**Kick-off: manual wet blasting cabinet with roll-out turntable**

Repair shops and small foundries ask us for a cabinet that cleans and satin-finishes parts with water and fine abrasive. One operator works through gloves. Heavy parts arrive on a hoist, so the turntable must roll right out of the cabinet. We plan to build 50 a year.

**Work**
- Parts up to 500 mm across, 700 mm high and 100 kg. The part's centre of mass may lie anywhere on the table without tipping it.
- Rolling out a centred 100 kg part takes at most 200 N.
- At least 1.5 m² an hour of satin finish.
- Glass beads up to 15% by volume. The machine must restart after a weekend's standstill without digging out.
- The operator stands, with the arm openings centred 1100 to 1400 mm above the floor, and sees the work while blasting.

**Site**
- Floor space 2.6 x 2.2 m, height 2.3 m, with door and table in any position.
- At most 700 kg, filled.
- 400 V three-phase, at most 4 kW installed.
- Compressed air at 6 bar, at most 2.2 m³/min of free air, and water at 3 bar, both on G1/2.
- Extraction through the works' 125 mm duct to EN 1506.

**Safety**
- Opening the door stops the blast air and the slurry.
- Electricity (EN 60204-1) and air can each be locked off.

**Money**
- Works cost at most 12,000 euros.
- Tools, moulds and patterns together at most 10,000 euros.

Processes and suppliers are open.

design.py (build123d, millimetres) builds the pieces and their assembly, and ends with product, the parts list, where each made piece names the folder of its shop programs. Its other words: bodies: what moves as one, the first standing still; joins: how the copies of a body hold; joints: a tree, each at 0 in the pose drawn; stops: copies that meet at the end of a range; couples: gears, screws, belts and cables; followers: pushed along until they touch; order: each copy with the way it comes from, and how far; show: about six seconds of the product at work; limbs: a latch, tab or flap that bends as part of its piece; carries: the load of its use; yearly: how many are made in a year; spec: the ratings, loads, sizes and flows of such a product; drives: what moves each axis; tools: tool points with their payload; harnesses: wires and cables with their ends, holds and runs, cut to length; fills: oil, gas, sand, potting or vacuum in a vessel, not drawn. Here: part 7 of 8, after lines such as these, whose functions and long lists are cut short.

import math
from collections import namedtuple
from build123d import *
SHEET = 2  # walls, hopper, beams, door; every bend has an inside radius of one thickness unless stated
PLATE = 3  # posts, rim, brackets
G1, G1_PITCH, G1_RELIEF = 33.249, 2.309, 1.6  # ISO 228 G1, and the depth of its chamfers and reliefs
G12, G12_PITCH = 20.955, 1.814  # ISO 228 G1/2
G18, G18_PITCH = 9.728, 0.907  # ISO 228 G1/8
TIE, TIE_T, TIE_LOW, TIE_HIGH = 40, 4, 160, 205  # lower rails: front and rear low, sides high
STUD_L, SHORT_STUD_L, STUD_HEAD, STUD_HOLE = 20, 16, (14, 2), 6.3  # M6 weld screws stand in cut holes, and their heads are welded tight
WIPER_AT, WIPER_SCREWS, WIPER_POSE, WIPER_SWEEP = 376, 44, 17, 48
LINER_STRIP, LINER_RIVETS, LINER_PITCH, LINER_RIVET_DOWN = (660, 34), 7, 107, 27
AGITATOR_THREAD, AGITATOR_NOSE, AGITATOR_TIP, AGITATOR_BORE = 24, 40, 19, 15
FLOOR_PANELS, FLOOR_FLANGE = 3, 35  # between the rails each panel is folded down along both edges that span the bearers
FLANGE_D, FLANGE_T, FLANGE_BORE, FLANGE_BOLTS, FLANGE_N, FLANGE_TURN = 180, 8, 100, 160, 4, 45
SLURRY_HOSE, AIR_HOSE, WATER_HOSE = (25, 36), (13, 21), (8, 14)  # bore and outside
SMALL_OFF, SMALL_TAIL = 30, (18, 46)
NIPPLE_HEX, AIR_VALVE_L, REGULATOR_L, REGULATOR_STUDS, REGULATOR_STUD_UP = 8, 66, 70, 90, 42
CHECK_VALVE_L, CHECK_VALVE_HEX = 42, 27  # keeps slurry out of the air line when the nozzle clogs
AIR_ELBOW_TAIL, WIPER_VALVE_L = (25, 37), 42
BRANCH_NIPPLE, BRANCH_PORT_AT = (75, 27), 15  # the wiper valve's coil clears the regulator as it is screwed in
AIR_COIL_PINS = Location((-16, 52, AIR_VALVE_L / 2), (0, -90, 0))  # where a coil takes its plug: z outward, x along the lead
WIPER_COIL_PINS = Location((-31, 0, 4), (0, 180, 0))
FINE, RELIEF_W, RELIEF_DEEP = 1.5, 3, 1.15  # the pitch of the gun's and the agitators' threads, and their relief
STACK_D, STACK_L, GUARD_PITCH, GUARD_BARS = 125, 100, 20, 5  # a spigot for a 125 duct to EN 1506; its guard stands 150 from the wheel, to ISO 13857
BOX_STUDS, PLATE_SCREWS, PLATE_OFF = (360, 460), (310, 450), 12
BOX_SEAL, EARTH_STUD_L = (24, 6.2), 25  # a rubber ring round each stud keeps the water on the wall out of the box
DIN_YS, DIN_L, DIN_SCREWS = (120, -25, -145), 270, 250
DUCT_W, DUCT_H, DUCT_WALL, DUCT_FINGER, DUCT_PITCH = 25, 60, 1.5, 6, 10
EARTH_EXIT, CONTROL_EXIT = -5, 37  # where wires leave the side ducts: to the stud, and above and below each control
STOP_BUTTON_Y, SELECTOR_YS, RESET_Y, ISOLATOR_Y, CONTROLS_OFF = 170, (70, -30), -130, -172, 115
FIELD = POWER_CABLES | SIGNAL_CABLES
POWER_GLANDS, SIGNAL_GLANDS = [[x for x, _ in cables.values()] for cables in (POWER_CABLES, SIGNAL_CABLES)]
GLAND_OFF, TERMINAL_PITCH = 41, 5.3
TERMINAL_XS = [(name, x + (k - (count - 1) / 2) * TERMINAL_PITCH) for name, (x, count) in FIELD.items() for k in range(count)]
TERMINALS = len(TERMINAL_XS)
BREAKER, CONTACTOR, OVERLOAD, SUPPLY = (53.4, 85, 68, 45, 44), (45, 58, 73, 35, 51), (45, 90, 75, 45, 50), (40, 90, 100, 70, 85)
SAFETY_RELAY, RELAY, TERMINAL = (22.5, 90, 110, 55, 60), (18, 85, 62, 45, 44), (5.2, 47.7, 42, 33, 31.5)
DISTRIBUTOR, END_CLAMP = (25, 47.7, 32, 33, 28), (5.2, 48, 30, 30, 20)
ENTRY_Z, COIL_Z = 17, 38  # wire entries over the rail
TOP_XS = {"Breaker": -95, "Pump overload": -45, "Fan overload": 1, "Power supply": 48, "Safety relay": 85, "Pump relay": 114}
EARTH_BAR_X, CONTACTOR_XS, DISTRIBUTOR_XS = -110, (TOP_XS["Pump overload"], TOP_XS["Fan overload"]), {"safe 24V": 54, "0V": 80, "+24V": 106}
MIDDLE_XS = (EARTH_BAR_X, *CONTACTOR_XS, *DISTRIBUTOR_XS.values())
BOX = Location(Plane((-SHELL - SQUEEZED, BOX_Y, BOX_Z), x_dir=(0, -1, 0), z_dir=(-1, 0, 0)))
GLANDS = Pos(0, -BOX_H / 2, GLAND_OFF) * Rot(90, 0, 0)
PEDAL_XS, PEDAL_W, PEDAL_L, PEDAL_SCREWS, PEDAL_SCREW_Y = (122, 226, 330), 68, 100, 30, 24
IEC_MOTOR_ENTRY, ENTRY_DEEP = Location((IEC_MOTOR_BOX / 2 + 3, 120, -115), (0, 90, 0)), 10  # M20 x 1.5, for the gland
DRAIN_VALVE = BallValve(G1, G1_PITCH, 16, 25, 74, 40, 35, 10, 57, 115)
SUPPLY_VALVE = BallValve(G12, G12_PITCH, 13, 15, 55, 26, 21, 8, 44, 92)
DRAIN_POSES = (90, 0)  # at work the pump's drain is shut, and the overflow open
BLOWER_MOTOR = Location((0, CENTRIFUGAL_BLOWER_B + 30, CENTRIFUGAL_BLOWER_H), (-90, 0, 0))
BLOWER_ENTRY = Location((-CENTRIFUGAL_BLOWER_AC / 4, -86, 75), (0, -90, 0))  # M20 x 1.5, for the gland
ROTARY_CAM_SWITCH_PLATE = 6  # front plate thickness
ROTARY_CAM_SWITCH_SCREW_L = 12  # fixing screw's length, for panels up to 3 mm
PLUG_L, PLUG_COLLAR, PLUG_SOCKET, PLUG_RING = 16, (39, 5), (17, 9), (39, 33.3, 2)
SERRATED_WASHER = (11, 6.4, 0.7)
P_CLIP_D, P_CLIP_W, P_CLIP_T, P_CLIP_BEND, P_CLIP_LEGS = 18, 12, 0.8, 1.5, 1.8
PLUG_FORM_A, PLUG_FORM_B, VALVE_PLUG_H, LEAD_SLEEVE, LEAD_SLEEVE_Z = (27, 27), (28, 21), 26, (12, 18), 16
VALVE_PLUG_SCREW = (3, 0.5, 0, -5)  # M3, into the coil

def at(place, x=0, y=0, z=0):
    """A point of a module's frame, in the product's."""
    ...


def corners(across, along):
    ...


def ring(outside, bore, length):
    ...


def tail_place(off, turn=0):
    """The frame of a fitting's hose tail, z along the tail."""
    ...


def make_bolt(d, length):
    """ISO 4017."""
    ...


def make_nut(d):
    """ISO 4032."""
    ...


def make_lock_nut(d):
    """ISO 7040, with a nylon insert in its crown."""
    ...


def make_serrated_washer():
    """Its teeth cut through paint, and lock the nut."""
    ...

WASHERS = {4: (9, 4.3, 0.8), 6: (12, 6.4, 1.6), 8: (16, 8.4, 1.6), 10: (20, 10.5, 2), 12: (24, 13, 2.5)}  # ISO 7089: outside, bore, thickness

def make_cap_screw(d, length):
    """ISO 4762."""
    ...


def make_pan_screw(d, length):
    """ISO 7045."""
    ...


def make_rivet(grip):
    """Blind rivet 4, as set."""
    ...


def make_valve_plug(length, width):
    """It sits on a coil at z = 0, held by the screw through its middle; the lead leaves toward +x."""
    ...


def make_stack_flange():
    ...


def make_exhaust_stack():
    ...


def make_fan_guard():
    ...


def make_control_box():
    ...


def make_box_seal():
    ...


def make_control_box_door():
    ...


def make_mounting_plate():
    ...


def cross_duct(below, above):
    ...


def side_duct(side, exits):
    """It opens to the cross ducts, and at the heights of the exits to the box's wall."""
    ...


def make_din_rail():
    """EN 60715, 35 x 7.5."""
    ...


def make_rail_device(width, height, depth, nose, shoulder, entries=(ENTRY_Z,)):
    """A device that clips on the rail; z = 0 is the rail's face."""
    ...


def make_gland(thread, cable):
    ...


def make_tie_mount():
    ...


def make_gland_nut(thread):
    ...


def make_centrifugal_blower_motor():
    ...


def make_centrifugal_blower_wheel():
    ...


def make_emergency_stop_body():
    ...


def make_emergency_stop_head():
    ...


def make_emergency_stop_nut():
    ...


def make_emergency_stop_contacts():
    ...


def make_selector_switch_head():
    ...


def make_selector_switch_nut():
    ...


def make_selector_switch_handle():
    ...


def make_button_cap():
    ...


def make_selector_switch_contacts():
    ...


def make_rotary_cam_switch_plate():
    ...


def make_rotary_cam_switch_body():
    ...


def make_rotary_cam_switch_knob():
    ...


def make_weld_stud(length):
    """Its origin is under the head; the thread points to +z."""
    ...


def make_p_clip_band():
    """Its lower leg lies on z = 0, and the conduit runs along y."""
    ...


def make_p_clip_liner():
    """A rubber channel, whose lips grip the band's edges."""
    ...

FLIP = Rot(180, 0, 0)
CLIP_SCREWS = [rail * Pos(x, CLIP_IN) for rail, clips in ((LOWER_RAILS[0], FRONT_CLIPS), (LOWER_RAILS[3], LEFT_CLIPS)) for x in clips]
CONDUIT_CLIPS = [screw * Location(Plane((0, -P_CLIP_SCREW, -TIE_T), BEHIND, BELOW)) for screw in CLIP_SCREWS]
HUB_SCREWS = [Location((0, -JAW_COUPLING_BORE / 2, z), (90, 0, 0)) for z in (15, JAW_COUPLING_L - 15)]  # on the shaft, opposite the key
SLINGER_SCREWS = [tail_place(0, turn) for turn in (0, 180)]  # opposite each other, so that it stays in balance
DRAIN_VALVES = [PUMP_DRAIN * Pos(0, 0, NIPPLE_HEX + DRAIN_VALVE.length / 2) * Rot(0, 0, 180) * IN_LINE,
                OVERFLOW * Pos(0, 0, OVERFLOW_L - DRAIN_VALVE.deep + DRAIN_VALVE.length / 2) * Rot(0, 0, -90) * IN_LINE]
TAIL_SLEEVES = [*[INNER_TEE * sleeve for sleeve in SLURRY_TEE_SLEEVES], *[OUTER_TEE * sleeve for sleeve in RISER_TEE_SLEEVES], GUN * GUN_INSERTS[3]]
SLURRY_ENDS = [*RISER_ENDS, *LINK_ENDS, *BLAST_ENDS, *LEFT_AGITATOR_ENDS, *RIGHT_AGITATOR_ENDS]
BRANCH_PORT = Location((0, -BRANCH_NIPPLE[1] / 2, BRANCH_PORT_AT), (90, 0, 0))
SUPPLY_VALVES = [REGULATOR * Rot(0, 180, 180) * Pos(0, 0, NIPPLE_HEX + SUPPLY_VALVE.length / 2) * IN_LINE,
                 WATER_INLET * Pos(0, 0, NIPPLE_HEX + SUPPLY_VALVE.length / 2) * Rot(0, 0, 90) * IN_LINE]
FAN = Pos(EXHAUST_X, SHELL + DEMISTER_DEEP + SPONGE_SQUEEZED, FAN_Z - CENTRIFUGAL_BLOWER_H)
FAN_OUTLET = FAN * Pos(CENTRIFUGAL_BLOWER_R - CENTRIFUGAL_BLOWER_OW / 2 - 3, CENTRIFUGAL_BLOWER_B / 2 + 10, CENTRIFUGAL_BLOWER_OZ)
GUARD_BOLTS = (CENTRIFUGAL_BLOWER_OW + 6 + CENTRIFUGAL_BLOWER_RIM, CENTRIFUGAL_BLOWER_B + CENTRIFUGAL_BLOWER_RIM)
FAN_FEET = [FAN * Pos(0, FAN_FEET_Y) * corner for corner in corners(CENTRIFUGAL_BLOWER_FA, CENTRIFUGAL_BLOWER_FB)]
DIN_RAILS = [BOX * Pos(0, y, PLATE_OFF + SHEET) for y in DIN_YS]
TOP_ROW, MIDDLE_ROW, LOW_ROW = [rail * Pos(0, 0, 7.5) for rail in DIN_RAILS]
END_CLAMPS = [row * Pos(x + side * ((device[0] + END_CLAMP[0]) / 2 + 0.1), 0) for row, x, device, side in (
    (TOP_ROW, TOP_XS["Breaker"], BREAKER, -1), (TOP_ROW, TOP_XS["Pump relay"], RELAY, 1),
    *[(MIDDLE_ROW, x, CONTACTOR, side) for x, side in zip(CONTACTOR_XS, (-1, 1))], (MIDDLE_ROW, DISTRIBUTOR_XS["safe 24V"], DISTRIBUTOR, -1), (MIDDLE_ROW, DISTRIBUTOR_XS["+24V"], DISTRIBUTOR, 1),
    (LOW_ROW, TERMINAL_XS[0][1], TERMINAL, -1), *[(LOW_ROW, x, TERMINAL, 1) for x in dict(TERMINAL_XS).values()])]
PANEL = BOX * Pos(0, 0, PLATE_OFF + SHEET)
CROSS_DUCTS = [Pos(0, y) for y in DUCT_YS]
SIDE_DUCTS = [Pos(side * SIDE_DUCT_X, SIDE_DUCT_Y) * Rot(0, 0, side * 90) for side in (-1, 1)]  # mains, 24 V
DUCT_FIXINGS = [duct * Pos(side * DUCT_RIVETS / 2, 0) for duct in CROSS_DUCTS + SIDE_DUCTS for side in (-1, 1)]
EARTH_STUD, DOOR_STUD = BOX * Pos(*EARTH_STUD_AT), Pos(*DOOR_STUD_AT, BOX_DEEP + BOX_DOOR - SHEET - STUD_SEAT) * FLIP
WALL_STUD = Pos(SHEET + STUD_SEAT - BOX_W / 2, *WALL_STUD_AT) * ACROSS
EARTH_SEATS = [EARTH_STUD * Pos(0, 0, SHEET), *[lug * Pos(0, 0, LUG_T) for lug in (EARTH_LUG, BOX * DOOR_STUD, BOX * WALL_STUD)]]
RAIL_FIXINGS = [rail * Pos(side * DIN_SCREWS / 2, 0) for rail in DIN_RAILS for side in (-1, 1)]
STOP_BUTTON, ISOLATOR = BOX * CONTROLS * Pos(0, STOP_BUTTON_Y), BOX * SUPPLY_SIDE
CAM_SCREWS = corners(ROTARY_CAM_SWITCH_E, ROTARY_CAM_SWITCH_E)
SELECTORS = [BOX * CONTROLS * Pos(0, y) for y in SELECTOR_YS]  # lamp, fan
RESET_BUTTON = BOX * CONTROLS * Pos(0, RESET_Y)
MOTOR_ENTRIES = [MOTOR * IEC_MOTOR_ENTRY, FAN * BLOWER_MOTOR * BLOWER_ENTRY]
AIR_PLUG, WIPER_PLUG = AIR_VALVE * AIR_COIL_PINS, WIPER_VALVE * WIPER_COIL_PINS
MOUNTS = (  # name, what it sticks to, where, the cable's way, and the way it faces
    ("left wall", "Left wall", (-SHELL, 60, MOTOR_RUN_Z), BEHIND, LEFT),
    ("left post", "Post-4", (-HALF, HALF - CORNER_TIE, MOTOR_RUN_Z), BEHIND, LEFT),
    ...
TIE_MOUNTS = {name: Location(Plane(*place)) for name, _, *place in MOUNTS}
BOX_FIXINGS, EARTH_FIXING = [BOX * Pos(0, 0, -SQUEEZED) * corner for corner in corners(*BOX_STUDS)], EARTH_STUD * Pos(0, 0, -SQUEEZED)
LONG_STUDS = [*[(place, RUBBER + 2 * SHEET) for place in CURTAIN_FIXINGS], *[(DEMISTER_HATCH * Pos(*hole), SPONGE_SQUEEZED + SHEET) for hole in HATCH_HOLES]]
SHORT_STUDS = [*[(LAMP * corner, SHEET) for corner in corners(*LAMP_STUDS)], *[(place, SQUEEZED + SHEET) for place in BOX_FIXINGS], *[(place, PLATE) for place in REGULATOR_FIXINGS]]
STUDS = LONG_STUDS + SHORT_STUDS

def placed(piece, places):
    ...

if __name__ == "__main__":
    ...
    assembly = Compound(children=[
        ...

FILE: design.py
        FAN * BLOWER_MOTOR * make_centrifugal_blower_motor(),  # Fan motor-1
        FAN * make_centrifugal_blower_wheel(),  # Fan wheel-1
        *placed(ring(*WASHERS[8]), [foot * Pos(0, 0, 6) for foot in FAN_FEET]),  # Fan washer
        *placed(make_bolt(8, 25), [foot * Pos(0, 0, 6 + WASHERS[8][2]) for foot in FAN_FEET]),  # Fan bolt
        *placed(make_lock_nut(8), [foot * Pos(0, 0, -PLATE) * FLIP for foot in FAN_FEET]),  # Fan nut
        FAN_OUTLET * make_stack_flange(),  # Stack flange-1
        FAN_OUTLET * Pos(0, 0, SHEET) * make_exhaust_stack(),  # Exhaust stack-1
        FAN_OUTLET * Pos(0, 0, SHEET + STACK_L) * make_fan_guard(),  # Fan guard-1
        *placed(make_cap_screw(6, 16), [FAN_OUTLET * Pos(0, 0, SHEET) * corner for corner in corners(*GUARD_BOLTS)]),  # Guard screw
        *placed(make_lock_nut(6), [FAN_OUTLET * Pos(0, 0, -5) * corner * FLIP for corner in corners(*GUARD_BOLTS)]),  # Guard nut

        BOX * make_control_box(),  # Control box-1
        *placed(make_box_seal(), [*BOX_FIXINGS, EARTH_FIXING]),  # Box seal
        BOX * make_control_box_door(),  # Control box door-1
        BOX * Pos(0, 0, PLATE_OFF) * make_mounting_plate(),  # Mounting plate-1
        *placed(make_cap_screw(6, 10), [BOX * Pos(0, 0, PLATE_OFF + SHEET) * corner for corner in corners(*PLATE_SCREWS)]),  # Plate screw
        *placed(make_din_rail(), DIN_RAILS),  # DIN rail
        *placed(make_pan_screw(4, 8), [place * Pos(0, 0, 1) for place in RAIL_FIXINGS]),  # Rail screw
        *placed(make_nut(4), [place * Pos(0, 0, -SHEET) * FLIP for place in RAIL_FIXINGS]),  # Rail nut
        TOP_ROW * Pos(TOP_XS["Breaker"], 0) * make_rail_device(*BREAKER),  # Breaker-1
        TOP_ROW * Pos(TOP_XS["Pump overload"], 0) * make_rail_device(*OVERLOAD),  # Pump overload-1
        TOP_ROW * Pos(TOP_XS["Fan overload"], 0) * make_rail_device(*OVERLOAD),  # Fan overload-1
        TOP_ROW * Pos(TOP_XS["Power supply"], 0) * make_rail_device(*SUPPLY, [COIL_Z]),  # Power supply-1
        *placed(make_rail_device(*CONTACTOR, (ENTRY_Z, COIL_Z)), [MIDDLE_ROW * Pos(x, 0) for x in CONTACTOR_XS]),  # Contactor
        MIDDLE_ROW * Pos(EARTH_BAR_X, 0) * make_rail_device(*DISTRIBUTOR),  # Earth terminal-1
        *placed(make_rail_device(*DISTRIBUTOR), [MIDDLE_ROW * Pos(x, 0) for x in DISTRIBUTOR_XS.values()]),  # Distributor
        TOP_ROW * Pos(TOP_XS["Safety relay"], 0) * make_rail_device(*SAFETY_RELAY, [COIL_Z]),  # Safety relay-1
        TOP_ROW * Pos(TOP_XS["Pump relay"], 0) * make_rail_device(*RELAY, [COIL_Z]),  # Pump relay-1
        *placed(make_rail_device(*TERMINAL), [LOW_ROW * Pos(x, 0) for _, x in TERMINAL_XS]),  # Terminal
        *placed(make_rail_device(*END_CLAMP, ()), END_CLAMPS),  # End clamp
        PANEL * CROSS_DUCTS[0] * cross_duct([*POWER_GLANDS, *SIGNAL_GLANDS, *[FIELD["pedals"][0] + k * TERMINAL_PITCH for k in (-2, 2)]], MIDDLE_XS),  # Lower duct-1
        PANEL * CROSS_DUCTS[1] * cross_duct(MIDDLE_XS, TOP_XS.values()),  # Middle duct-1
        PANEL * CROSS_DUCTS[2] * cross_duct(TOP_XS.values(), ()),  # Upper duct-1
        PANEL * SIDE_DUCTS[0] * side_duct(-1, [EARTH_EXIT]),  # Mains duct-1
        PANEL * SIDE_DUCTS[1] * side_duct(1, [y + side * CONTROL_EXIT for y in (STOP_BUTTON_Y, *SELECTOR_YS, RESET_Y) for side in (-1, 1)]),  # Control duct-1
        *placed(make_rivet(DUCT_WALL + SHEET), [PANEL * place * Pos(0, 0, DUCT_WALL) for place in DUCT_FIXINGS]),  # Duct rivet
        EARTH_FIXING * Pos(0, 0, -SHEET) * make_weld_stud(EARTH_STUD_L),  # Earth stud-1
        *placed(make_serrated_washer(), EARTH_SEATS),  # Earth washer
        *placed(make_nut(6), [seat * Pos(0, 0, SERRATED_WASHER[2]) for seat in EARTH_SEATS]),  # Earth nut
        STOP_BUTTON * make_emergency_stop_body(),  # Stop button body-1
        STOP_BUTTON * make_emergency_stop_head(),  # Stop button head-1
        STOP_BUTTON * make_emergency_stop_nut(),  # Stop button nut-1
        STOP_BUTTON * make_emergency_stop_contacts(),  # Stop button contacts-1
        *placed(make_selector_switch_head(), SELECTORS),  # Selector head
        *placed(make_selector_switch_handle(), SELECTORS),  # Selector handle
        *placed(make_selector_switch_nut(), SELECTORS),  # Selector nut
        *placed(make_selector_switch_contacts(), SELECTORS),  # Selector contacts
        RESET_BUTTON * make_selector_switch_head(),  # Reset head-1
        RESET_BUTTON * make_button_cap(),  # Reset cap-1
        RESET_BUTTON * make_selector_switch_nut(),  # Reset nut-1
        RESET_BUTTON * make_selector_switch_contacts(),  # Reset contacts-1
        ISOLATOR * make_rotary_cam_switch_plate(),  # Isolator plate-1
        ISOLATOR * make_rotary_cam_switch_body(),  # Isolator body-1
        ISOLATOR * make_rotary_cam_switch_knob(),  # Isolator knob-1
        *placed(make_pan_screw(4, ROTARY_CAM_SWITCH_SCREW_L), [ISOLATOR * Pos(0, 0, ROTARY_CAM_SWITCH_PLATE - 2.5) * corner for corner in CAM_SCREWS]),  # Isolator screw
        BOX * GLANDS * Pos(POWER_GLANDS[0], 0) * make_gland(20, 10.8),  # Supply gland-1
        *placed(make_gland(20, 8.8), [BOX * GLANDS * Pos(x, 0) for x in POWER_GLANDS[1:]]),  # Power gland
        *placed(make_gland_nut(20), [BOX * GLANDS * Pos(x, 0, -SHEET) * FLIP for x in POWER_GLANDS]),  # Power gland nut
        *placed(make_gland(16, 6), [BOX * GLANDS * Pos(x, 0) for x in SIGNAL_GLANDS]),  # Signal gland
        *placed(make_gland_nut(16), [BOX * GLANDS * Pos(x, 0, -SHEET) * FLIP for x in SIGNAL_GLANDS]),  # Signal gland nut
        *placed(make_tie_mount(), TIE_MOUNTS.values()),  # Tie mount
        *placed(make_p_clip_band(), CONDUIT_CLIPS),  # Conduit clip
        *placed(make_p_clip_liner(), CONDUIT_CLIPS),  # Clip liner
        *placed(make_pan_screw(4, 12), CLIP_SCREWS),  # Clip screw
        *placed(ring(*WASHERS[4]), [screw * FLIP * Pos(0, 0, TIE_T + P_CLIP_LEGS) for screw in CLIP_SCREWS]),  # Clip washer
        *placed(make_nut(4), [screw * FLIP * Pos(0, 0, TIE_T + P_CLIP_LEGS + WASHERS[4][2]) for screw in CLIP_SCREWS]),  # Clip nut
        *placed(make_gland(20, 8.8), MOTOR_ENTRIES),  # Motor gland
        AIR_PLUG * make_valve_plug(*PLUG_FORM_A),  # Air valve plug-1
        WIPER_PLUG * make_valve_plug(*PLUG_FORM_B),  # Wiper valve plug-1
    ])


# Parts list

BLUE, GREEN, BLACK, GREY = "#7d8db0 paint", "#2f5a2a paint", "black paint", "light grey paint"
MILD, STAINLESS = "mild steel S235", "stainless steel 304"

MADE = {
    (MILD, BLUE): {
        "Foot plate": 4, "Post": 4, "Lifting boss": 4, "Pedal rail": 1, "Lower rail": 2, "Left rail": 1, "Apron": 1, "Door sill": 1, "Sill pad": 2, "Sill": 2, "Top beam": 3, "Header": 1,
        "Lamp housing": 1, "Lamp end": 2, "Hinge lug": 2, "Hinge leaf": 2, "Latch pivot": 2, "Switch pad": 1,
        "Stand leg": 4, "Stand side": 2, "Stand outer end": 1, "Stand inner end": 1, "Long tie": 2, "Short tie": 2, "Stand rail": 2, "End stop": 2, "Stand foot": 4,
        "Pump upright": 1, "Pump cross bar": 1, "Pump deck": 1, "Deck gusset": 2},
    (MILD, BLACK): {"Stool plate": 8, "Stool web": 8},
    (MILD, "#6b4a38 paint"): {"Packing": 4},
    (MILD, "zinc steel"): {"Bearing cap": 1},
    (MILD, GREEN): {"Pump cover": 1},
    (STAINLESS, GREEN): {"Strainer flange": 1, "Strainer body": 1, "Strainer end": 1, "Strainer spigot": 1, "Strainer seat": 1, "Strainer branch": 1, "Branch flange": 1, "Strainer cover": 1},
    (STAINLESS, BLUE): {
        "Left wall": 1, "Rear wall": 1, "Door frame": 1, "Front frame": 1, "Front panel": 1, "Cheek": 2, "Post liner": 2, "Roof": 1, "Roof rib": 2, "Glove collar": 2, "Spray lug": 1,
        "Head rim": 1, "Jamb rim": 2, "Middle rim": 1, "Corner rim": 2, "Door stop": 2,
        "Hopper front": 1, "Hopper rear": 1, "Hopper right": 1, "Hopper left": 1, "Sump wall": 1, "Sump floor": 1, "Sump socket": 1, "Overflow pipe": 1, "Stilling box": 1, "Intake pipe": 1, "Suction pipe": 1, "Suction flange": 1,
        "Vent baffle": 1, "Hose hanger": 3, "Rinse holster": 1, "Demister hatch": 1, "Bearer": 2, "Bearer pad": 4, "Ledge": 2, "Inner rail": 2, "Inner stop": 2,
        "Door pan": 1, "Short retainer": 2, "Long retainer": 2, "Liner hook": 2, "Liner deflector": 1, "Switch tab": 1,
        "Cart cross tube": 2, "Cart long tube": 2, "Cart tongue": 1, "Cart handle": 1, "Cart buffer": 2, "Spindle plate": 1, "Turntable": 1,
        "Slurry socket": 2, "Service socket": 2, "Agitator bracket": 1, "Gun bracket": 1, "Gun rod": 1, "Exhaust hood": 1, "Demister box": 1, "Demister baffle": 1, "Fan shelf": 1,
        "Pad frame": 1, "Pad keeper": 1},
    (STAINLESS, "stainless"): {
        "Nameplate": 1, "Middle floor": FLOOR_PANELS, "Front floor": 1, "Rear floor": 1, "Curtain strip": 4, "Liner strip": 2, "Hinge pin": 2, "Switch strip": 1,
        "Spray pipe": 1, "Spray plug": 1, "Stand sleeve": 4, "Axle": 2, "Table spindle": 1, "Table hub": 1, "Table spacer": 1,
        "Strainer screen": 1, "Pump shaft": 1, "Slinger": 1, "Impeller hub": 1, "Impeller plate": 1, "Impeller washer": 1,
        "Tee nipple": 2, "Tail sleeve": len(TAIL_SLEEVES), "Nose sleeve": 1, "Jet bush": 1, "Screw bush": 1,
        "Stack flange": 1, "Exhaust stack": 1, "Fan guard": 1},
    ("stainless steel 420", "stainless"): {"Air jet": 1},
    ("galvanised steel DX51D", "zinc steel"): {"Mounting plate": 1},
    ("cast iron", GREEN): {"Pump body": 1, "Bearing frame": 1, "Lantern": 1},
    ("phosphor bronze", "bronze"): {"Hinge washer": 2},
    ("acetal (POM)", "black plastic"): {"Latch": 2, "Nozzle nut": 1, "Cart wheel": 2, "Plain wheel": 2},
    ("HDPE", "white plastic"): {"Agitator": 2},
    ("cast polyurethane", "#7a3524 plastic"): {"Gun body": 1, "Impeller": 1, "Volute lining": 1, "Sump lining": 1, "Slurry tee": 1, "Riser tee": 1},
    ("rubber", "black rubber"): {"Curtain": 2, "Door liner": 1, "Table mat": 1, "Floor mat": 1, "Wiper gasket": 1, "Flange gasket": 1, "Cover gasket": 1, "Pump gasket": 1,
                                 "Buffer pad": 2, "Box seal": 5},
    ("foam", "black rubber"): {"Door seal": 2, "Door end seal": 2, "Hatch gasket": 1, "Fan gasket": 1},
}


def thread(male, d, pitch, start, end, place=Pos()):
    """A thread along z of a place in its piece."""
    return {"male": male, "d": d, "pitch": pitch, "from": at(place, z=start), "to": at(place, z=end)}


def sold(name, material, finish, grams, *threads, **more):
    return {"bought": name, "material": material, "finish": finish, "grams": grams, **({"threads": list(threads)} if threads else {}), **more}


def valve_ports(size):
    return [thread(False, size.thread, size.pitch, side * size.length / 2, side * (size.length / 2 - size.deep), Rot(0, 90, 0)) for side in (-1, 1)]


def rubber_hose(size, kind, length, grams):
    return sold(f"{kind} hose {size[0]} x {size[1]}, 10 bar, {length} long", "rubber", "black rubber", grams)


def weld_stud(length, grams):
    return sold(f"weld stud with flat head M6 x {length}, DIN 34817, stainless A2", STAINLESS, "stainless", grams, thread(True, 6, 1, SHEET, length))


STANDARD = {
    "Stud nut": (len(STUDS), "ISO7040 M6"), "Wiper screw": (2, "ISO4762 M6x16"), "Lamp screw": (4, "ISO7045 M5x12"), "Lamp nut": (4, "ISO4032 M5"),
    "Stud washer": (len(STUDS), "ISO7089 M6"), "Fan washer": (4, "ISO7089 M8"), "Stand washer": (2, "ISO7089 M10"), "Deck washer": (4, "ISO7089 M10"), "Motor washer": (4, "ISO7089 M12"),
    "Latch screw": (2, "ISO4762 M6x12"), "Switch screw": (2, "ISO7045 M4x35"), "Pedal screw": (6, "ISO4762 M4x12"),
    "Clip screw": (len(CLIP_SCREWS), "ISO7045 M4x12"), "Clip washer": (len(CLIP_SCREWS), "ISO7089 M4"), "Clip nut": (len(CLIP_SCREWS), "ISO4032 M4"),
    "Levelling screw": (4, "ISO4017 M12x60"), "Levelling nut": (4, "ISO4032 M12"), "Stand bolt": (2, "ISO4017 M10x60"),
    "Wheel bearing inner": (8, "BEARING 6002"), "Wheel bearing outer": (8, "BEARING 6002"), "Table bearing inner": (2, "BEARING 6208"), "Table bearing outer": (2, "BEARING 6208"),
    "Spindle bolt": (1, "ISO4017 M16x35"), "Table screw": (4, "ISO10642 M8x20"), "Hub ring": (1, "ORING 82x2"),
    "Cover bolt": (4, "ISO4017 M8x25"), "Suction stud": (FLANGE_N, "ROD M8x30"), "Suction nut": (FLANGE_N, "ISO7040 M8"),
    "Casing bolt": (6, "ISO4017 M8x25"),
    "Deck bolt": (4, "ISO4017 M10x50"), "Deck nut": (4, "ISO7040 M10"), "Pump bearing inner": (2, "BEARING 6012"), "Pump bearing outer": (2, "BEARING 6012"),
    "Cap screw": (4, "ISO4762 M6x20"), "Lantern screw": (4, "ISO4762 M8x25"), "Impeller bolt": (1, "ISO4017 M10x25"), "Hub screw": (2, "ISO4026 M8x16"), "Motor bolt": (4, "ISO4017 M12x30"),
    "Slinger screw": (len(SLINGER_SCREWS), "ISO4026 M6x10"),
    "Fan bolt": (4, "ISO4017 M8x25"), "Fan nut": (4, "ISO7040 M8"), "Guard screw": (4, "ISO4762 M6x16"), "Guard nut": (4, "ISO7040 M6"),
    "Earth nut": (4, "ISO4032 M6"), "Plate screw": (4, "ISO4762 M6x10"), "Rail screw": (6, "ISO7045 M4x8"), "Rail nut": (6, "ISO4032 M4"), "Isolator screw": (4, "ISO7045 M4x12"),
}
WETTED = {**dict.fromkeys(("Stud nut", "Stud washer", "Wiper screw", "Spindle bolt", "Table screw", "Impeller bolt", "Slinger screw", "Casing bolt", "Cover bolt", "Suction stud", "Suction nut"), STAINLESS),
          **dict.fromkeys(("Wheel bearing inner", "Wheel bearing outer"), "stainless steel 440C")}

WIPER_UNIT = "air wiper motor, self-reversing, 96 degrees, 5 N m at 6 bar"
WIPER_ARM = "stainless wiper arm with EPDM blade 200"
NEEDLE_VALVE = "panel needle valve, angle pattern, tail 8 to compression fitting 8, 10 bar"
LAMP_UNIT = "LED tube lamp 40 x 540, terminals in its cap, 16 W, 24 V, IP65"
LIMIT_SWITCH = "sealed limit switch with roller plunger and lead, 1 NO + 1 NC, 24 V, IP65"
FOOT_SWITCH = "foot switch, momentary, 1 NO, 24 V"
JAW_COUPLING = "jaw coupling 38, 80 x 114, bore 28, 325 N m"
PUMP_MOTOR = "IEC induction motor 100L B5, 3 kW, 2890 rpm, 230/400 V"
BIG_VALVE, SMALL_VALVE = "ball valve G1, female, lever, DN 25, 30 bar", "ball valve G1/2, female, lever, DN 15, 30 bar"
BLOWER = "close-coupled centrifugal blower 160 with drain and motor 0.37 kW 400 V, 600 m3/h at 500 Pa"
ENCLOSURE = "steel wall enclosure 400 x 500 x 180 with hinged door and lock, IP65"
STOP_UNIT = "emergency stop button 22 mm, 40 mm head, twist release, 2 NC"
SELECTOR = "selector 22 mm, maintained, with snap-on contact block, 1 NO"
CAM_SWITCH = "main switch 32 A, 400 V, 3-pole, 0-1, red on yellow, padlockable when off, plate 64 x 64"
PUSH_BUTTON = "push button 22 mm, flush, blue, spring return, with snap-on contact block, 1 NO"
LOCKOUT_VALVE = "exhausting ball valve G1/2, female, lever padlockable when shut, DN 15, 16 bar"
P_CLIP = "P-clip 18 mm, band 12 wide, rubber-lined steel, M5"
DUCT_NAMES = ("Lower duct", "Middle duct", "Upper duct")
POWER_GLAND = sold("cable gland M20 x 1.5, for 5 to 9", "PA6", "grey plastic", 10, thread(True, 20, 1.5, 0, -9))
BLIND_RIVET = sold("aluminium pop rivet 4, for a stack of 3 to 5", "aluminium", "aluminium", 0.4, set=True)

BOUGHT = {
    "Nameplate rivet": (4, BLIND_RIVET),
    "Liner rivet": (LINER_RIVETS, sold("stainless pop rivet 4, for a stack of 6.5 to 8.5", STAINLESS, "stainless", 1.2, set=True)),
    "Weld stud": (len(LONG_STUDS), weld_stud(STUD_L, 6)),
    "Short stud": (len(SHORT_STUDS), weld_stud(SHORT_STUD_L, 5.3)),
    "Earth stud": (1, weld_stud(EARTH_STUD_L, 7)),
    "Earth washer": (len(EARTH_SEATS), sold("serrated lock washer M6, DIN 6798 A, 6.4 x 11 x 0.7", "stainless spring steel", "stainless", 0.3)),
    "Panel ring": (3, sold("flat sealing ring DIN 7603 14 x 18 x 1.5, copper", "copper", "copper", 1.3)),
    "Tube plug": (4, sold("tube end plug, ribbed, for tube 40 x 40 x 1-2.5", "polyethylene", "black plastic", 9)),
    "Latch spring": (2, sold("wave spring washer for bearing 625, 15.6 x 12.8 x 0.2, 20 N", "spring steel", "bright steel", 0.1, flexible=True)),
    "Latch washer": (2, sold("large washer ISO7093 M6, 18 x 1.6, stainless A2", STAINLESS, "stainless", 2.8)),
    "Lamp grommet": (1, sold("rubber grommet for a 12 mm hole, 12 x 8, 2 mm panel", "rubber", "black rubber", 1, flexible=True)),
    "Left glove": (1, sold("blast cabinet gauntlet, natural rubber, 200 cuff, left", "rubber", "black rubber", 380)),
    "Right glove": (1, sold("blast cabinet gauntlet, natural rubber, 200 cuff, right", "rubber", "black rubber", 380)),
    "Glove band": (2, sold("worm drive hose clip 190-210", STAINLESS, "stainless", 39, flexible=True)),
    "Window gasket": (1, sold("EPDM glazing rubber with filler strip, 1630 long", "rubber", "black rubber", 580)),
    "Window glass": (1, sold("toughened glass pane 611 x 266 x 5", "glass", "clear", 1940)),
    "Lamp gasket": (1, sold("EPDM glazing rubber with filler strip, 1370 long", "rubber", "black rubber", 490)),
    "Lamp glass": (1, sold("toughened glass pane 590 x 100 x 5", "glass", "clear", 730)),
    "Wiper motor": (1, sold(WIPER_UNIT, "aluminium", "aluminium", 950, *[thread(False, 6, 1, 0, 14, Pos(side * WIPER_SCREWS / 2, 0)) for side in (-1, 1)])),
    "Wiper spindle": (1, sold(WIPER_UNIT, STAINLESS, "stainless", 70)),
    "Wiper arm": (1, sold(WIPER_ARM, STAINLESS, "stainless", 90)),
    "Wiper blade": (1, sold(WIPER_ARM, "rubber", "black rubber", 20)),
    "Wiper union": (2, sold("push-in bulkhead union 6, M14 x 1", "brass", "nickel", 28, thread(True, 14, 1, 0, -20))),
    "Panel nut": (3, sold("panel nut M14 x 1", "brass", "nickel", 6, thread(False, 14, 1, 0, 5))),
    "Agitator nut": (2, sold("lock nut M24 x 1.5, polyamide", "PA6", "grey plastic", 3, thread(False, AGITATOR_THREAD, FINE, 0, 6))),
    "Spray valve": (1, sold(NEEDLE_VALVE, STAINLESS, "stainless", 110, thread(True, 14, 1, 0, 16))),
    "Spray stem": (1, sold(NEEDLE_VALVE, STAINLESS, "stainless", 17)),
    "Spray knob": (1, sold(NEEDLE_VALVE, "aluminium", "aluminium", 32)),
    "Lamp clamp": (2, sold("tube clamp 40 with foot", STAINLESS, "stainless", 60)),
    "Lamp tube": (1, sold(LAMP_UNIT, "glass", "clear", 648)),
    "Lamp caps": (1, sold(LAMP_UNIT, "aluminium", BLACK, 120)),
    "Door switch": (1, sold(LIMIT_SWITCH, "zinc", "grey paint", 230)),
    "Switch plunger": (1, sold(LIMIT_SWITCH, STAINLESS, "stainless", 18)),
    "Pedal base": (3, sold(FOOT_SWITCH, "mild steel sheet", "zinc steel", 110, *[thread(False, 4, 0.7, 0, 10, Pos(side * PEDAL_SCREWS / 2, PEDAL_SCREW_Y)) for side in (-1, 1)])),
    "Pedal treadle": (3, sold(FOOT_SWITCH, "ABS", "black plastic", 35)),
    "Axle circlip": (4, sold("stainless shaft circlip DIN 471 15 x 1, groove 14.3 x 1.1", "stainless spring steel", "stainless", 0.7, flexible=True)),
    "Spindle circlip": (1, sold("shaft circlip DIN 471 40 x 1.75, groove 37.5 x 1.85", "spring steel", "blackened steel", 6, flexible=True)),
    "Wheel seal": (4, sold("rotary shaft seal 20 x 32 x 7, type A, nbr, stainless spring", "rubber", "black rubber", 7)),
    "Wheel cap": (4, sold("sealing end cap 32 x 7, nbr on steel", "rubber", "black rubber", 8)),
    "Table seal": (1, sold("rotary shaft seal 50 x 80 x 8, type A, nbr", "rubber", "black rubber", 48)),
    "Pump seal": (1, sold("rotary shaft seal 60 x 80 x 8, type A, fkm", "rubber", "black rubber", 38)),
    "Preload spring": (1, sold("wave spring washer for bearing 6012, 94 x 84 x 0.8, free height 5, 450 N at 3", "spring steel", "bright steel", 9, flexible=True)),
    "Key": (2, sold("parallel key DIN 6885 A 8 x 7 x 25", "stainless steel 316", "stainless", 10)),
    "Coupling pump hub": (1, sold(JAW_COUPLING, "steel", "steel", 1665, thread(False, 8, 1.25, 0, 24, HUB_SCREWS[0]))),
    "Coupling spider": (1, sold(JAW_COUPLING, "polyurethane rubber", "red", 58)),
    "Coupling motor hub": (1, sold(JAW_COUPLING, "steel", "steel", 1665, thread(False, 8, 1.25, 0, 24, HUB_SCREWS[1]))),
    "Pump motor": (1, sold(PUMP_MOTOR, "aluminium", "grey paint", 18480, thread(False, 20, 1.5, 0, -ENTRY_DEEP, IEC_MOTOR_ENTRY))),
    "Pump motor cowl": (1, sold(PUMP_MOTOR, "mild steel", BLACK, 630)),
    "Pump motor shaft": (1, sold(PUMP_MOTOR, "steel C45", "steel", 1890)),
    "Sump plug": (1, sold("screw plug DIN908 G1, stainless A2, hexagon socket 17", STAINLESS, "stainless", 130, thread(True, G1, G1_PITCH, 0, -PLUG_L))),
    "Plug ring": (1, sold("flat sealing ring DIN 7603 33 x 39 x 2, copper", "copper", "copper", 6)),
    "Drain nipple": (1, sold("hexagon nipple G1", STAINLESS, "stainless", 120, thread(True, G1, G1_PITCH, 0, -14), thread(True, G1, G1_PITCH, NIPPLE_HEX, NIPPLE_HEX + 14))),
    "Drain valve": (2, sold(BIG_VALVE, "brass", "nickel", 420, *valve_ports(DRAIN_VALVE))),
    "Drain valve handle": (2, sold(BIG_VALVE, STAINLESS, "red", 120)),
    "Overflow tail": (1, sold("hose tail G1, tail 25", STAINLESS, "stainless", 140, thread(True, G1, G1_PITCH, 0, 2 - DRAIN_VALVE.deep))),
    "Slurry elbow": (3, sold("hose elbow G1, tail 25", STAINLESS, "stainless", 420, thread(True, G1, G1_PITCH, 0, -18))),
    "Inlet hose": (1, sold("natural rubber suction hose 100 x 110, soft wall, 82 long", "rubber", "black rubber", 160)),
    "Inlet clip": (2, sold("worm drive hose clip 100-120", STAINLESS, "stainless", 24, flexible=True)),
    "Riser hose": (1, rubber_hose(SLURRY_HOSE, "natural rubber slurry", 1855, 1125)),
    "Link hose": (1, rubber_hose(SLURRY_HOSE, "natural rubber slurry", 880, 535)),
    "Blast hose": (1, rubber_hose(SLURRY_HOSE, "natural rubber slurry", 1500, 910)),
    "Left agitator hose": (1, rubber_hose(SLURRY_HOSE, "natural rubber slurry", 1485, 900)),
    "Right agitator hose": (1, rubber_hose(SLURRY_HOSE, "natural rubber slurry", 1525, 925)),
    "Slurry clip": (len(SLURRY_ENDS), sold("worm drive hose clip 25-40", STAINLESS, "stainless", 9, flexible=True)),
    "Blast nozzle": (1, sold("boron carbide blast nozzle, bore 10, flanged", "ceramic SiC", "dark grey", 65)),
    "Agitator jet": (2, sold("silicon carbide nozzle insert 13 x 35, bore 6", "ceramic SiC", "dark grey", 10)),
    "Thumb screw": (1, sold("knurled thumb screw DIN 653 M6 x 20", STAINLESS, "stainless", 22, thread(True, 6, 1, 0, 20))),
    "Check valve": (1, sold("non-return valve G1/2, male to female, opens at 0.2 bar", STAINLESS, "stainless", 150,
                            thread(True, G12, G12_PITCH, 0, -13), thread(False, G12, G12_PITCH, CHECK_VALVE_L, CHECK_VALVE_L - 14))),
    "Air hose elbow": (1, sold("hose elbow G1/2, tail 13", STAINLESS, "stainless", 110, thread(True, G12, G12_PITCH, 0, -13))),
    "Air hose": (1, rubber_hose(AIR_HOSE, "EPDM air", 1635, 410)),
    "Air clip": (2, sold("worm drive hose clip 16-25", STAINLESS, "stainless", 4, flexible=True)),
    "Air elbow": (1, sold("male swivel elbow G1/2", "brass", "nickel", 110, thread(True, G12, G12_PITCH, 0, -13), thread(True, G12, G12_PITCH, *AIR_ELBOW_TAIL, tail_place(SMALL_OFF)))),
    "Air valve": (1, sold("solenoid valve 2/2 NC, G1/2, 10 bar, 24 V 8 W", "brass", "brass", 650, thread(False, G12, G12_PITCH, 0, 14), thread(False, G12, G12_PITCH, AIR_VALVE_L, AIR_VALVE_L - 14),
                          thread(False, *VALVE_PLUG_SCREW, AIR_COIL_PINS))),
    "Filter regulator": (1, sold("filter regulator G1/2 with gauge and bracket, 0.5 to 8 bar", "aluminium", "grey paint", 900, thread(False, G12, G12_PITCH, 0, 14), thread(False, G12, G12_PITCH, REGULATOR_L, REGULATOR_L - 14))),
    "Branch nipple": (1, sold("long male tee G1/2 with branch G1/8", "brass", "nickel", 320, thread(True, G12, G12_PITCH, 0, -12),
                              thread(True, G12, G12_PITCH, BRANCH_NIPPLE[0], BRANCH_NIPPLE[0] + 12), thread(False, G18, G18_PITCH, 0, -7, BRANCH_PORT))),
    "Wiper valve": (1, sold("solenoid valve 2/2 NC, G1/8 to push-in 6, 10 bar, 24 V 3 W", "aluminium", "aluminium", 130, thread(True, G18, G18_PITCH, 0, -6), thread(False, *VALVE_PLUG_SCREW, WIPER_COIL_PINS))),
    "Supply nipple": (2, sold("hexagon nipple G1/2", "brass", "nickel", 50, thread(True, G12, G12_PITCH, 0, -12), thread(True, G12, G12_PITCH, NIPPLE_HEX, NIPPLE_HEX + 12))),
    "Dump valve": (1, sold(LOCKOUT_VALVE, "brass", "nickel", 180, *valve_ports(SUPPLY_VALVE))),
    "Dump valve handle": (1, sold(LOCKOUT_VALVE, STAINLESS, "red", 55)),
    "Supply valve": (1, sold(SMALL_VALVE, "brass", "nickel", 170, *valve_ports(SUPPLY_VALVE))),
    "Supply valve handle": (1, sold(SMALL_VALVE, STAINLESS, "red", 50)),
    "Water tee": (1, sold("hose tee G1/2, two tails 8", STAINLESS, "stainless", 130, thread(True, G12, G12_PITCH, 0, -13))),
    "Rinse hose": (1, rubber_hose(WATER_HOSE, "EPDM water", 1765, 215)),
    "Rinse gun": (1, sold("trigger rinse gun, tail 8", "PP", "black plastic", 90)),
    "Spray hose": (1, rubber_hose(WATER_HOSE, "EPDM water", 1680, 205)),
    "Water clip": (4, sold("worm drive hose clip 10-16", STAINLESS, "stainless", 3, flexible=True)),
    "Mist pad": (1, sold("knitted wire mesh demister pad with grids, 290 x 260 x 50", STAINLESS, "stainless", 850)),
    "Fan scroll": (1, sold(BLOWER, "mild steel sheet", BLUE, 4620)),
    "Fan motor": (1, sold(BLOWER, "aluminium and steel", "grey paint", 5280, thread(False, 20, 1.5, 0, -ENTRY_DEEP, BLOWER_ENTRY))),
    "Fan wheel": (1, sold(BLOWER, "mild steel sheet", "zinc steel", 1100)),
    "Control box": (1, sold(ENCLOSURE, "mild steel sheet", GREY, 6200, thread(True, 6, 1, 0, 9, WALL_STUD), *[thread(False, 6, 1, PLATE_OFF, SHEET, corner) for corner in corners(*PLATE_SCREWS)])),
    "Control box door": (1, sold(ENCLOSURE, "mild steel sheet", GREY, 2700, thread(True, 6, 1, 0, 9, DOOR_STUD))),
    "DIN rail": (len(DIN_YS), sold("DIN rail EN 60715 35 x 7.5, 270 long", "galvanised steel DX51D", "zinc steel", 92)),
    "Breaker": (1, sold("miniature circuit breaker, 3-pole, C16, 400 V", "PA6", "white plastic", 340)),
    "Pump overload": (1, sold("motor protection switch 4 to 6.3 A, 400 V", "PA6", "grey plastic", 270)),
    "Fan overload": (1, sold("motor protection switch 1 to 1.6 A, 400 V", "PA6", "grey plastic", 270)),
    "Power supply": (1, sold("DIN rail power supply 230 V to 24 V 2.5 A, 60 W", "PC", "grey plastic", 330)),
    "Contactor": (2, sold("contactor, 3-pole, 9 A AC-3, 1 NC mirror contact, coil 24 V", "PA6", "grey plastic", 220)),
    "Safety relay": (1, sold("safety module, two two-channel functions with an output each, monitored reset and feedback, 24 V", "PA6", "yellow plastic", 180)),
    "Pump relay": (1, sold("electronic impulse relay, 24 V, off when its supply fails", "PA6", "white plastic", 100)),
    "Terminal": (TERMINALS, sold("DIN rail terminal block 2.5 mm2, 24 A", "PA6", "grey plastic", 8)),
    "Earth terminal": (1, sold("DIN rail earth terminal block, 8 ways, 2.5 mm2, its foot bonded to the rail", "PA6", "green plastic", 40)),
    "Distributor": (len(DISTRIBUTOR_XS), sold("DIN rail distribution terminal block, 8 ways, 2.5 mm2", "PA6", "blue plastic", 32)),
    "End clamp": (len(END_CLAMPS), sold("DIN rail end clamp, snap-on", "PA6", "grey plastic", 4)),
    **dict.fromkeys(DUCT_NAMES, (1, sold("slotted wiring duct 25 x 60 with lid, 280 long", "PVC", "grey plastic", 80))),
    **dict.fromkeys(("Mains duct", "Control duct"), (1, sold("slotted wiring duct 25 x 60 with lid, 315 long", "PVC", "grey plastic", 85))),
    "Duct rivet": (len(DUCT_FIXINGS), BLIND_RIVET),
    "Stop button body": (1, sold(STOP_UNIT, "PA6", "black plastic", 14, thread(True, 22, 1.5, -13, -0.5))),
    "Stop button head": (1, sold(STOP_UNIT, "PA6", "red plastic", 14)),
    "Stop button nut": (1, sold(STOP_UNIT, "PA6", "grey plastic", 4, thread(False, 22, 1.5, -8, -2))),
    "Stop button contacts": (1, sold(STOP_UNIT, "PA6", "grey plastic", 28)),
    "Selector head": (2, sold(SELECTOR, "PA6", "black plastic", 12, thread(True, 22, 1.5, -2, -16))),
    "Selector handle": (2, sold(SELECTOR, "PA6", "black plastic", 7)),
    "Selector nut": (2, sold(SELECTOR, "PA6", "grey plastic", 2.5, thread(False, 22, 1.5, -2, -7))),
    "Selector contacts": (2, sold(SELECTOR, "PA6", "grey plastic", 20)),
    "Reset head": (1, sold(PUSH_BUTTON, "PA6", "black plastic", 12, thread(True, 22, 1.5, -2, -16))),
    "Reset cap": (1, sold(PUSH_BUTTON, "PA6", "blue plastic", 2)),
    "Reset nut": (1, sold(PUSH_BUTTON, "PA6", "grey plastic", 2.5, thread(False, 22, 1.5, -2, -7))),

    "Reset contacts": (1, sold(PUSH_BUTTON, "PA6", "grey plastic", 20)),
    "Isolator plate": (1, sold(CAM_SWITCH, "ABS", "yellow plastic", 21)),
    "Isolator body": (1, sold(CAM_SWITCH, "PA6", "black plastic", 144, *[thread(False, 4, 0.7, -2, -14, corner) for corner in CAM_SCREWS])),
    "Isolator knob": (1, sold(CAM_SWITCH, "PA6", "red plastic", 20)),
    "Tie mount": (len(TIE_MOUNTS), sold("self-adhesive cable tie mount 28 x 28", "PA6", "black plastic", 2.4)),
    "Conduit clip": (len(CONDUIT_CLIPS), sold(P_CLIP, "mild steel sheet", "zinc steel", 7.3)),
    "Clip liner": (len(CONDUIT_CLIPS), sold(P_CLIP, "rubber", "black rubber", 1.9, flexible=True)),
    "Air valve plug": (1, sold("valve plug EN 175301-803 form A with screw, moulded on its lead, 24 V, IP67", "PA6", "black plastic", 24, thread(True, *VALVE_PLUG_SCREW))),
    "Wiper valve plug": (1, sold("valve plug EN 175301-803 form B with screw, moulded on its lead, 24 V, IP67", "PA6", "black plastic", 20, thread(True, *VALVE_PLUG_SCREW))),
    "Motor gland": (len(MOTOR_ENTRIES), POWER_GLAND),
    "Supply gland": (1, sold("cable gland M20 x 1.5, for 8 to 13", "PA6", "grey plastic", 10, thread(True, 20, 1.5, 0, -9))),
    "Power gland": (len(POWER_GLANDS) - 1, POWER_GLAND),
    "Power gland nut": (len(POWER_GLANDS), sold("gland lock nut M20 x 1.5", "PA6", "grey plastic", 2, thread(False, 20, 1.5, 0, 6))),
    "Signal gland": (len(SIGNAL_GLANDS), sold("cable gland M16 x 1.5", "PA6", "grey plastic", 7, thread(True, 16, 1.5, 0, -9))),
    "Signal gland nut": (len(SIGNAL_GLANDS), sold("gland lock nut M16 x 1.5", "PA6", "grey plastic", 1.5, thread(False, 16, 1.5, 0, 6))),
}

COUNT = {name: count for kind in MADE.values() for name, count in kind.items()} | {name: entry[0] for name, entry in (STANDARD | BOUGHT).items()}
PIECES = {
    **{name: {"folder": name.lower().replace(" ", "_"), "material": material, "finish": finish} for (material, finish), kind in MADE.items() for name in kind},
    **{name: {"bought": standard, **({"material": WETTED[name], "finish": "stainless"} if name in WETTED else {})} for name, (_, standard) in STANDARD.items()},
    **{name: entry for name, (_, entry) in BOUGHT.items()},
}


def copies(*names):
    """'Post' stands for every post, 'Post-2,3' for the second and the third."""
    split_names = [name.partition("-") for name in names]
    return [f"{piece}-{k}" for piece, _, some in split_names for k in (some.split(",") if some else range(1, COUNT[piece] + 1))]


def joined(kind, *pairs):
    """Joins between the copies of two pieces, the more numerous dealt out in runs among the fewer."""
    joins = []
    for first, second in [(copies(a), copies(b)) for a, b in pairs]:
        count = max(len(first), len(second))
        joins += [[first[k * len(first) // count], second[k * len(second) // count], kind] for k in range(count)]
    return joins


RAIL_ROWS = ((*TOP_XS, "End clamp-1,2"), ("Earth terminal", "Contactor", "Distributor", "End clamp-3,4,5,6"), ("Terminal", *copies("End clamp")[6:]))
JOINS = [
    *joined("weld",  # frame: MIG
            ("Stool web", "Stool plate-1,3,5,7"), ("Stool web", "Stool plate-2,4,6,8"), ("Foot plate", "Post"), ("Pedal rail", "Post-1,2"), ("Lower rail", "Post-2,3,3,4"), ("Left rail", "Post-4,1"),
            ("Apron", "Post-1,2"), ("Door sill", "Post-2,3"), ("Sill", "Post-3,4,4,1"), ("Top beam", "Post-2,3,3,4,4,1"), ("Header", "Post-1,2"),
            ("Lifting boss", "Post"), ("Hinge lug", "Post-3"), ("Sill pad", "Door sill"), ("Latch pivot", "Post-2"), ("Switch pad", "Top beam-1"),
            ("Pump upright", "Sill-1"), ("Pump upright", "Lower rail-2"), ("Pump cross bar", "Pump upright"), ("Pump cross bar", "Post-3"),
            ("Deck gusset", "Pump deck"), ("Deck gusset", "Pump cross bar"), ("Deck gusset", "Sill-1")),
    *joined("weld",  # chamber: TIG, tight where it is wetted; stitched to the frame with 309L filler
            ("Left wall", "Rear wall"), ("Door frame", "Rear wall"), ("Front frame", "Left wall"), ("Front frame", "Door frame"),
            ("Post-1,4", "Left wall"), ("Post-2,3", "Door frame"), ("Post-1,2", "Front frame"), ("Post-3,4", "Rear wall"),
            ("Apron", "Front frame"), ("Door sill", "Door frame"), ("Sill-1", "Rear wall"), ("Sill-2", "Left wall"),
            ("Top beam-1", "Door frame"), ("Top beam-2", "Rear wall"), ("Top beam-3", "Left wall"),
            ("Front panel", "Post-1,2"), ("Front panel", "Apron"), ("Front panel", "Front frame"), ("Cheek", "Front panel"), ("Cheek", "Front frame"), ("Header", "Front panel"),
            ("Post liner", "Front panel"), ("Post liner", "Front frame"),
            *[("Roof", under) for under in ("Post", "Top beam", "Header", "Left wall", "Rear wall", "Door frame", "Front frame", "Front panel", "Cheek")],
            *[(rim, "Door frame") for rim in ("Head rim", "Jamb rim", "Middle rim", "Corner rim", "Door stop")],
            ("Glove collar", "Front panel"), ("Spray lug", "Front panel"), ("Spray plug", "Spray pipe"), ("Hinge pin", "Hinge lug"),
            ("Gun bracket", "Front frame"), ("Gun bracket", "Left wall"), ("Gun rod", "Gun bracket"), ("Rinse holster", "Front frame"), ("Inner rail", "Door frame"),
            ("Bearer pad-1,2", "Left wall"), ("Bearer pad-3,4", "Door frame"), ("Bearer pad", "Bearer-1,2,2,1"), ("Inner rail", "Door sill"),
            ("Roof rib", "Roof"), ("Vent baffle", "Roof"), ("Hose hanger", "Roof"), ("Ledge-1", "Front frame"), ("Ledge-2", "Rear wall"), ("Inner rail", "Bearer"), ("Inner stop", "Inner rail"),
            ("Slurry socket", "Rear wall"), ("Service socket", "Left wall"), ("Lamp end", "Lamp housing"),
            ("Rear wall", "Weld stud-1,2,3,4"), ("Left wall", "Weld stud-5,6,7,8"), ("Demister box", "Weld stud-9,10,11,12,13,14,15,16"),
            ("Roof", "Short stud-1,2,3,4"), ("Left wall", "Short stud-5,6,7,8,9,10"), ("Left wall", "Earth stud"),
            ("Exhaust hood", "Rear wall"), ("Demister box", "Rear wall"), ("Demister baffle", "Demister box"), ("Pad frame", "Demister baffle"), ("Fan shelf", "Demister box"),
            ("Pad keeper", "Demister hatch"), ("Exhaust stack", "Stack flange"), ("Fan guard", "Exhaust stack")),
    *joined("weld",  # hopper: TIG, tight
            ("Hopper front", "Front frame"), ("Hopper rear", "Rear wall"), ("Hopper right", "Door frame"), ("Hopper left", "Left wall"),
            *[(side, wall) for side in ("Hopper right", "Hopper left", "Sump wall", "Sump floor") for wall in ("Hopper front", "Hopper rear")],
            ("Sump wall", "Hopper left"), ("Sump floor", "Sump wall"), ("Sump floor", "Hopper right"), ("Sump socket", "Sump floor"),
            ("Overflow pipe", "Hopper rear"), ("Stilling box", "Hopper rear"), ("Suction pipe", "Hopper rear"), ("Suction flange", "Suction pipe"),
            ("Intake pipe", "Hopper rear"), ("Agitator bracket", "Intake pipe"), ("Agitator bracket", "Hopper front")),
    *joined("weld", *[(piece, "Door pan") for piece in ("Short retainer", "Long retainer", "Liner hook", "Liner deflector", "Switch tab", "Hinge leaf")]),  # door: TIG; retainers and deflector plug welded, leaves stitched with 309L filler
    *joined("weld",  # stand: MIG
            ("Stand leg", "Stand side"), ("Stand leg-2,3", "Stand outer end"), ("Stand leg-1,4", "Stand inner end"), ("Stand side", "Stand outer end"), ("Stand side", "Stand inner end"),
            ("Long tie", "Stand leg"), ("Short tie", "Stand leg-2,3,4,1"), ("Stand rail", "Stand side"), ("End stop", "Stand rail"), ("End stop", "Stand outer end"), ("Stand foot", "Stand leg"),
            ("Stand sleeve-1,2", "Stand inner end")),
    *joined("weld",  # cart: TIG, with flare welds along the axles and the handle
            ("Cart long tube", "Cart cross tube-1,2,1,2"), ("Axle", "Cart cross tube"), ("Cart tongue", "Cart cross tube-2"), ("Cart handle", "Cart tongue"), ("Spindle plate", "Cart long tube"),
            ("Cart buffer", "Cart cross tube-2")),
    *joined("weld",  # strainer: TIG, tight
            ("Strainer flange", "Strainer body"), ("Strainer seat", "Strainer body"), ("Strainer branch", "Strainer body"), ("Branch flange", "Strainer branch"), ("Strainer screen", "Strainer cover"),
            ("Strainer end", "Strainer body"), ("Strainer spigot", "Strainer end")),
    *joined("weld", ("Impeller plate", "Impeller hub")),  # TIG, all round
    *joined("rests", ("Foot plate", "Stool plate-2,4,6,8"), ("Packing-3,4", "Packing-1,2"), ("Levelling screw-2,3", "Packing-3,4"),
            ("Middle floor", "Bearer-1,2,1,2,1,2"), ("Front floor", "Bearer-1"), ("Front floor", "Ledge-1"), ("Rear floor", "Bearer-2"), ("Rear floor", "Ledge-2"), ("Floor mat", "Middle floor"),
            ("Liner strip-1", "Liner hook"), ("Rinse gun", "Rinse holster"), ("Mist pad", "Pad frame")),
    *joined("glue", ("Door seal", "Door pan"), ("Door end seal", "Door pan"), ("Fan gasket", "Demister box"), ("Table mat", "Turntable"), ("Lamp caps", "Lamp tube"),  # the lamp comes with its caps bonded on
            ("Door liner", "Liner deflector"), ("Sump lining", "Sump floor"), ("Buffer pad", "Cart buffer"), *[(f"Tie mount-{k}", host) for k, (_, host, *_) in enumerate(MOUNTS, 1)]),
    *joined("glue",  # medium threadlocker, where a screw in a tapped hole turns or shakes
            ("Impeller bolt", "Pump shaft"), ("Slinger screw", "Slinger"), ("Hub screw-1", "Coupling pump hub"), ("Hub screw-2", "Coupling motor hub"), ("Motor bolt", "Lantern"), ("Lantern screw", "Lantern"),
            ("Cap screw", "Bearing frame"), ("Casing bolt", "Pump body"), ("Suction stud", "Strainer flange"), ("Wiper screw", "Wiper motor"),
            ("Spindle bolt", "Table spindle"), ("Table screw", "Table hub"), ("Latch screw", "Latch pivot"), ("Switch screw", "Switch strip"), ("Pedal screw", "Pedal base"), ("Stand bolt", "Sill pad")),
    *joined("press", ("Wheel bearing outer-1,2,3,4", "Cart wheel"), ("Wheel bearing outer-5,6,7,8", "Plain wheel"), ("Table bearing outer", "Table hub"), ("Pump bearing inner", "Pump shaft"),
            *[(f"Wheel {closure}-{some}", wheel) for closure in ("seal", "cap") for some, wheel in (("1,2", "Cart wheel"), ("3,4", "Plain wheel"))],
            ("Table seal", "Table hub"), ("Pump seal", "Bearing frame"), ("Agitator jet", "Agitator"), ("Tube plug", "Cart cross tube")),
    *joined("press", ("Wiper arm", "Wiper spindle"), ("Spray knob", "Spray stem")),  # a flat and a square drive them, and each is kept on by the screw that it is sold with
    *joined("stake", ("Nameplate rivet", "Header"), ("Liner rivet", "Liner strip-2"), ("Duct rivet", "Mounting plate")),  # blind rivets, set by their mandrels
    *joined("crimp", ("Spray pipe", "Spray valve")),  # the valve's nut closes a compression ring on the pipe
    *joined("overmould", ("Impeller", "Impeller hub"), ("Impeller", "Impeller plate"), ("Volute lining", "Pump body"), ("Slurry tee", "Tee nipple-1"), ("Riser tee", "Tee nipple-2"),
            ("Slurry tee", "Tail sleeve-1,2"), ("Riser tee", "Tail sleeve-3,4"), *[("Gun body", insert) for insert in ("Nose sleeve", "Jet bush", "Screw bush", "Tail sleeve-5")]),
    *joined("clamp", ("Glove band-1", "Left glove"), ("Glove band-2", "Right glove"), ("Air clip", "Air hose"), ("Water clip-1,2", "Rinse hose"), ("Water clip-3,4", "Spray hose"),
            ("Slurry clip-1,2", "Riser hose"), ("Slurry clip-3,4", "Link hose"), ("Slurry clip-5,6", "Blast hose"), ("Slurry clip-7,8", "Left agitator hose"), ("Slurry clip-9,10", "Right agitator hose"),
            ("Inlet clip", "Inlet hose"), ("Lamp clamp", "Lamp tube")),
    *joined("snap", ("Selector contacts", "Selector head"), ("Reset contacts", "Reset head"), *[(device, f"DIN rail-{k}") for k, row in enumerate(RAIL_ROWS, 1) for device in row]),
    *joined("press",  # rubber stretched over collars and tails
            ("Left glove", "Glove collar-1"), ("Right glove", "Glove collar-2"), ("Inlet hose", "Strainer spigot"), ("Inlet hose", "Pump body"),
            ("Riser hose", "Slurry elbow-3"), ("Riser hose", "Tail sleeve-3"), ("Link hose", "Tail sleeve-4"), ("Link hose", "Slurry elbow-2"), ("Blast hose", "Tail sleeve-1,5"),
            ("Left agitator hose", "Tail sleeve-2"), ("Left agitator hose", "Agitator-1"), ("Right agitator hose", "Slurry elbow-1"), ("Right agitator hose", "Agitator-2"),
            ("Air hose", "Air hose elbow"), ("Air hose", "Air jet"),
            ("Rinse hose", "Water tee"), ("Rinse hose", "Rinse gun"), ("Spray hose", "Water tee"), ("Spray hose", "Spray valve")),
]

# What moves

LATCH_NAMES, PEDAL_NAMES, SELECTOR_NAMES = ("lower latch", "upper latch"), ("pump pedal", "air pedal", "wiper pedal"), ("lamp selector", "fan selector")
WHEEL_NAMES, WHEEL_COPIES = ("inner front wheel", "outer front wheel", "inner rear wheel", "outer rear wheel"), copies("Cart wheel", "Plain wheel")
VALVES = {**{name: ("Drain valve", k + 1, DRAIN_VALVES[k], DRAIN_POSES[k]) for k, name in enumerate(("pump drain", "overflow"))},
          "air cock": ("Dump valve", 1, SUPPLY_VALVES[0], 0), "water cock": ("Supply valve", 1, SUPPLY_VALVES[1], 0)}
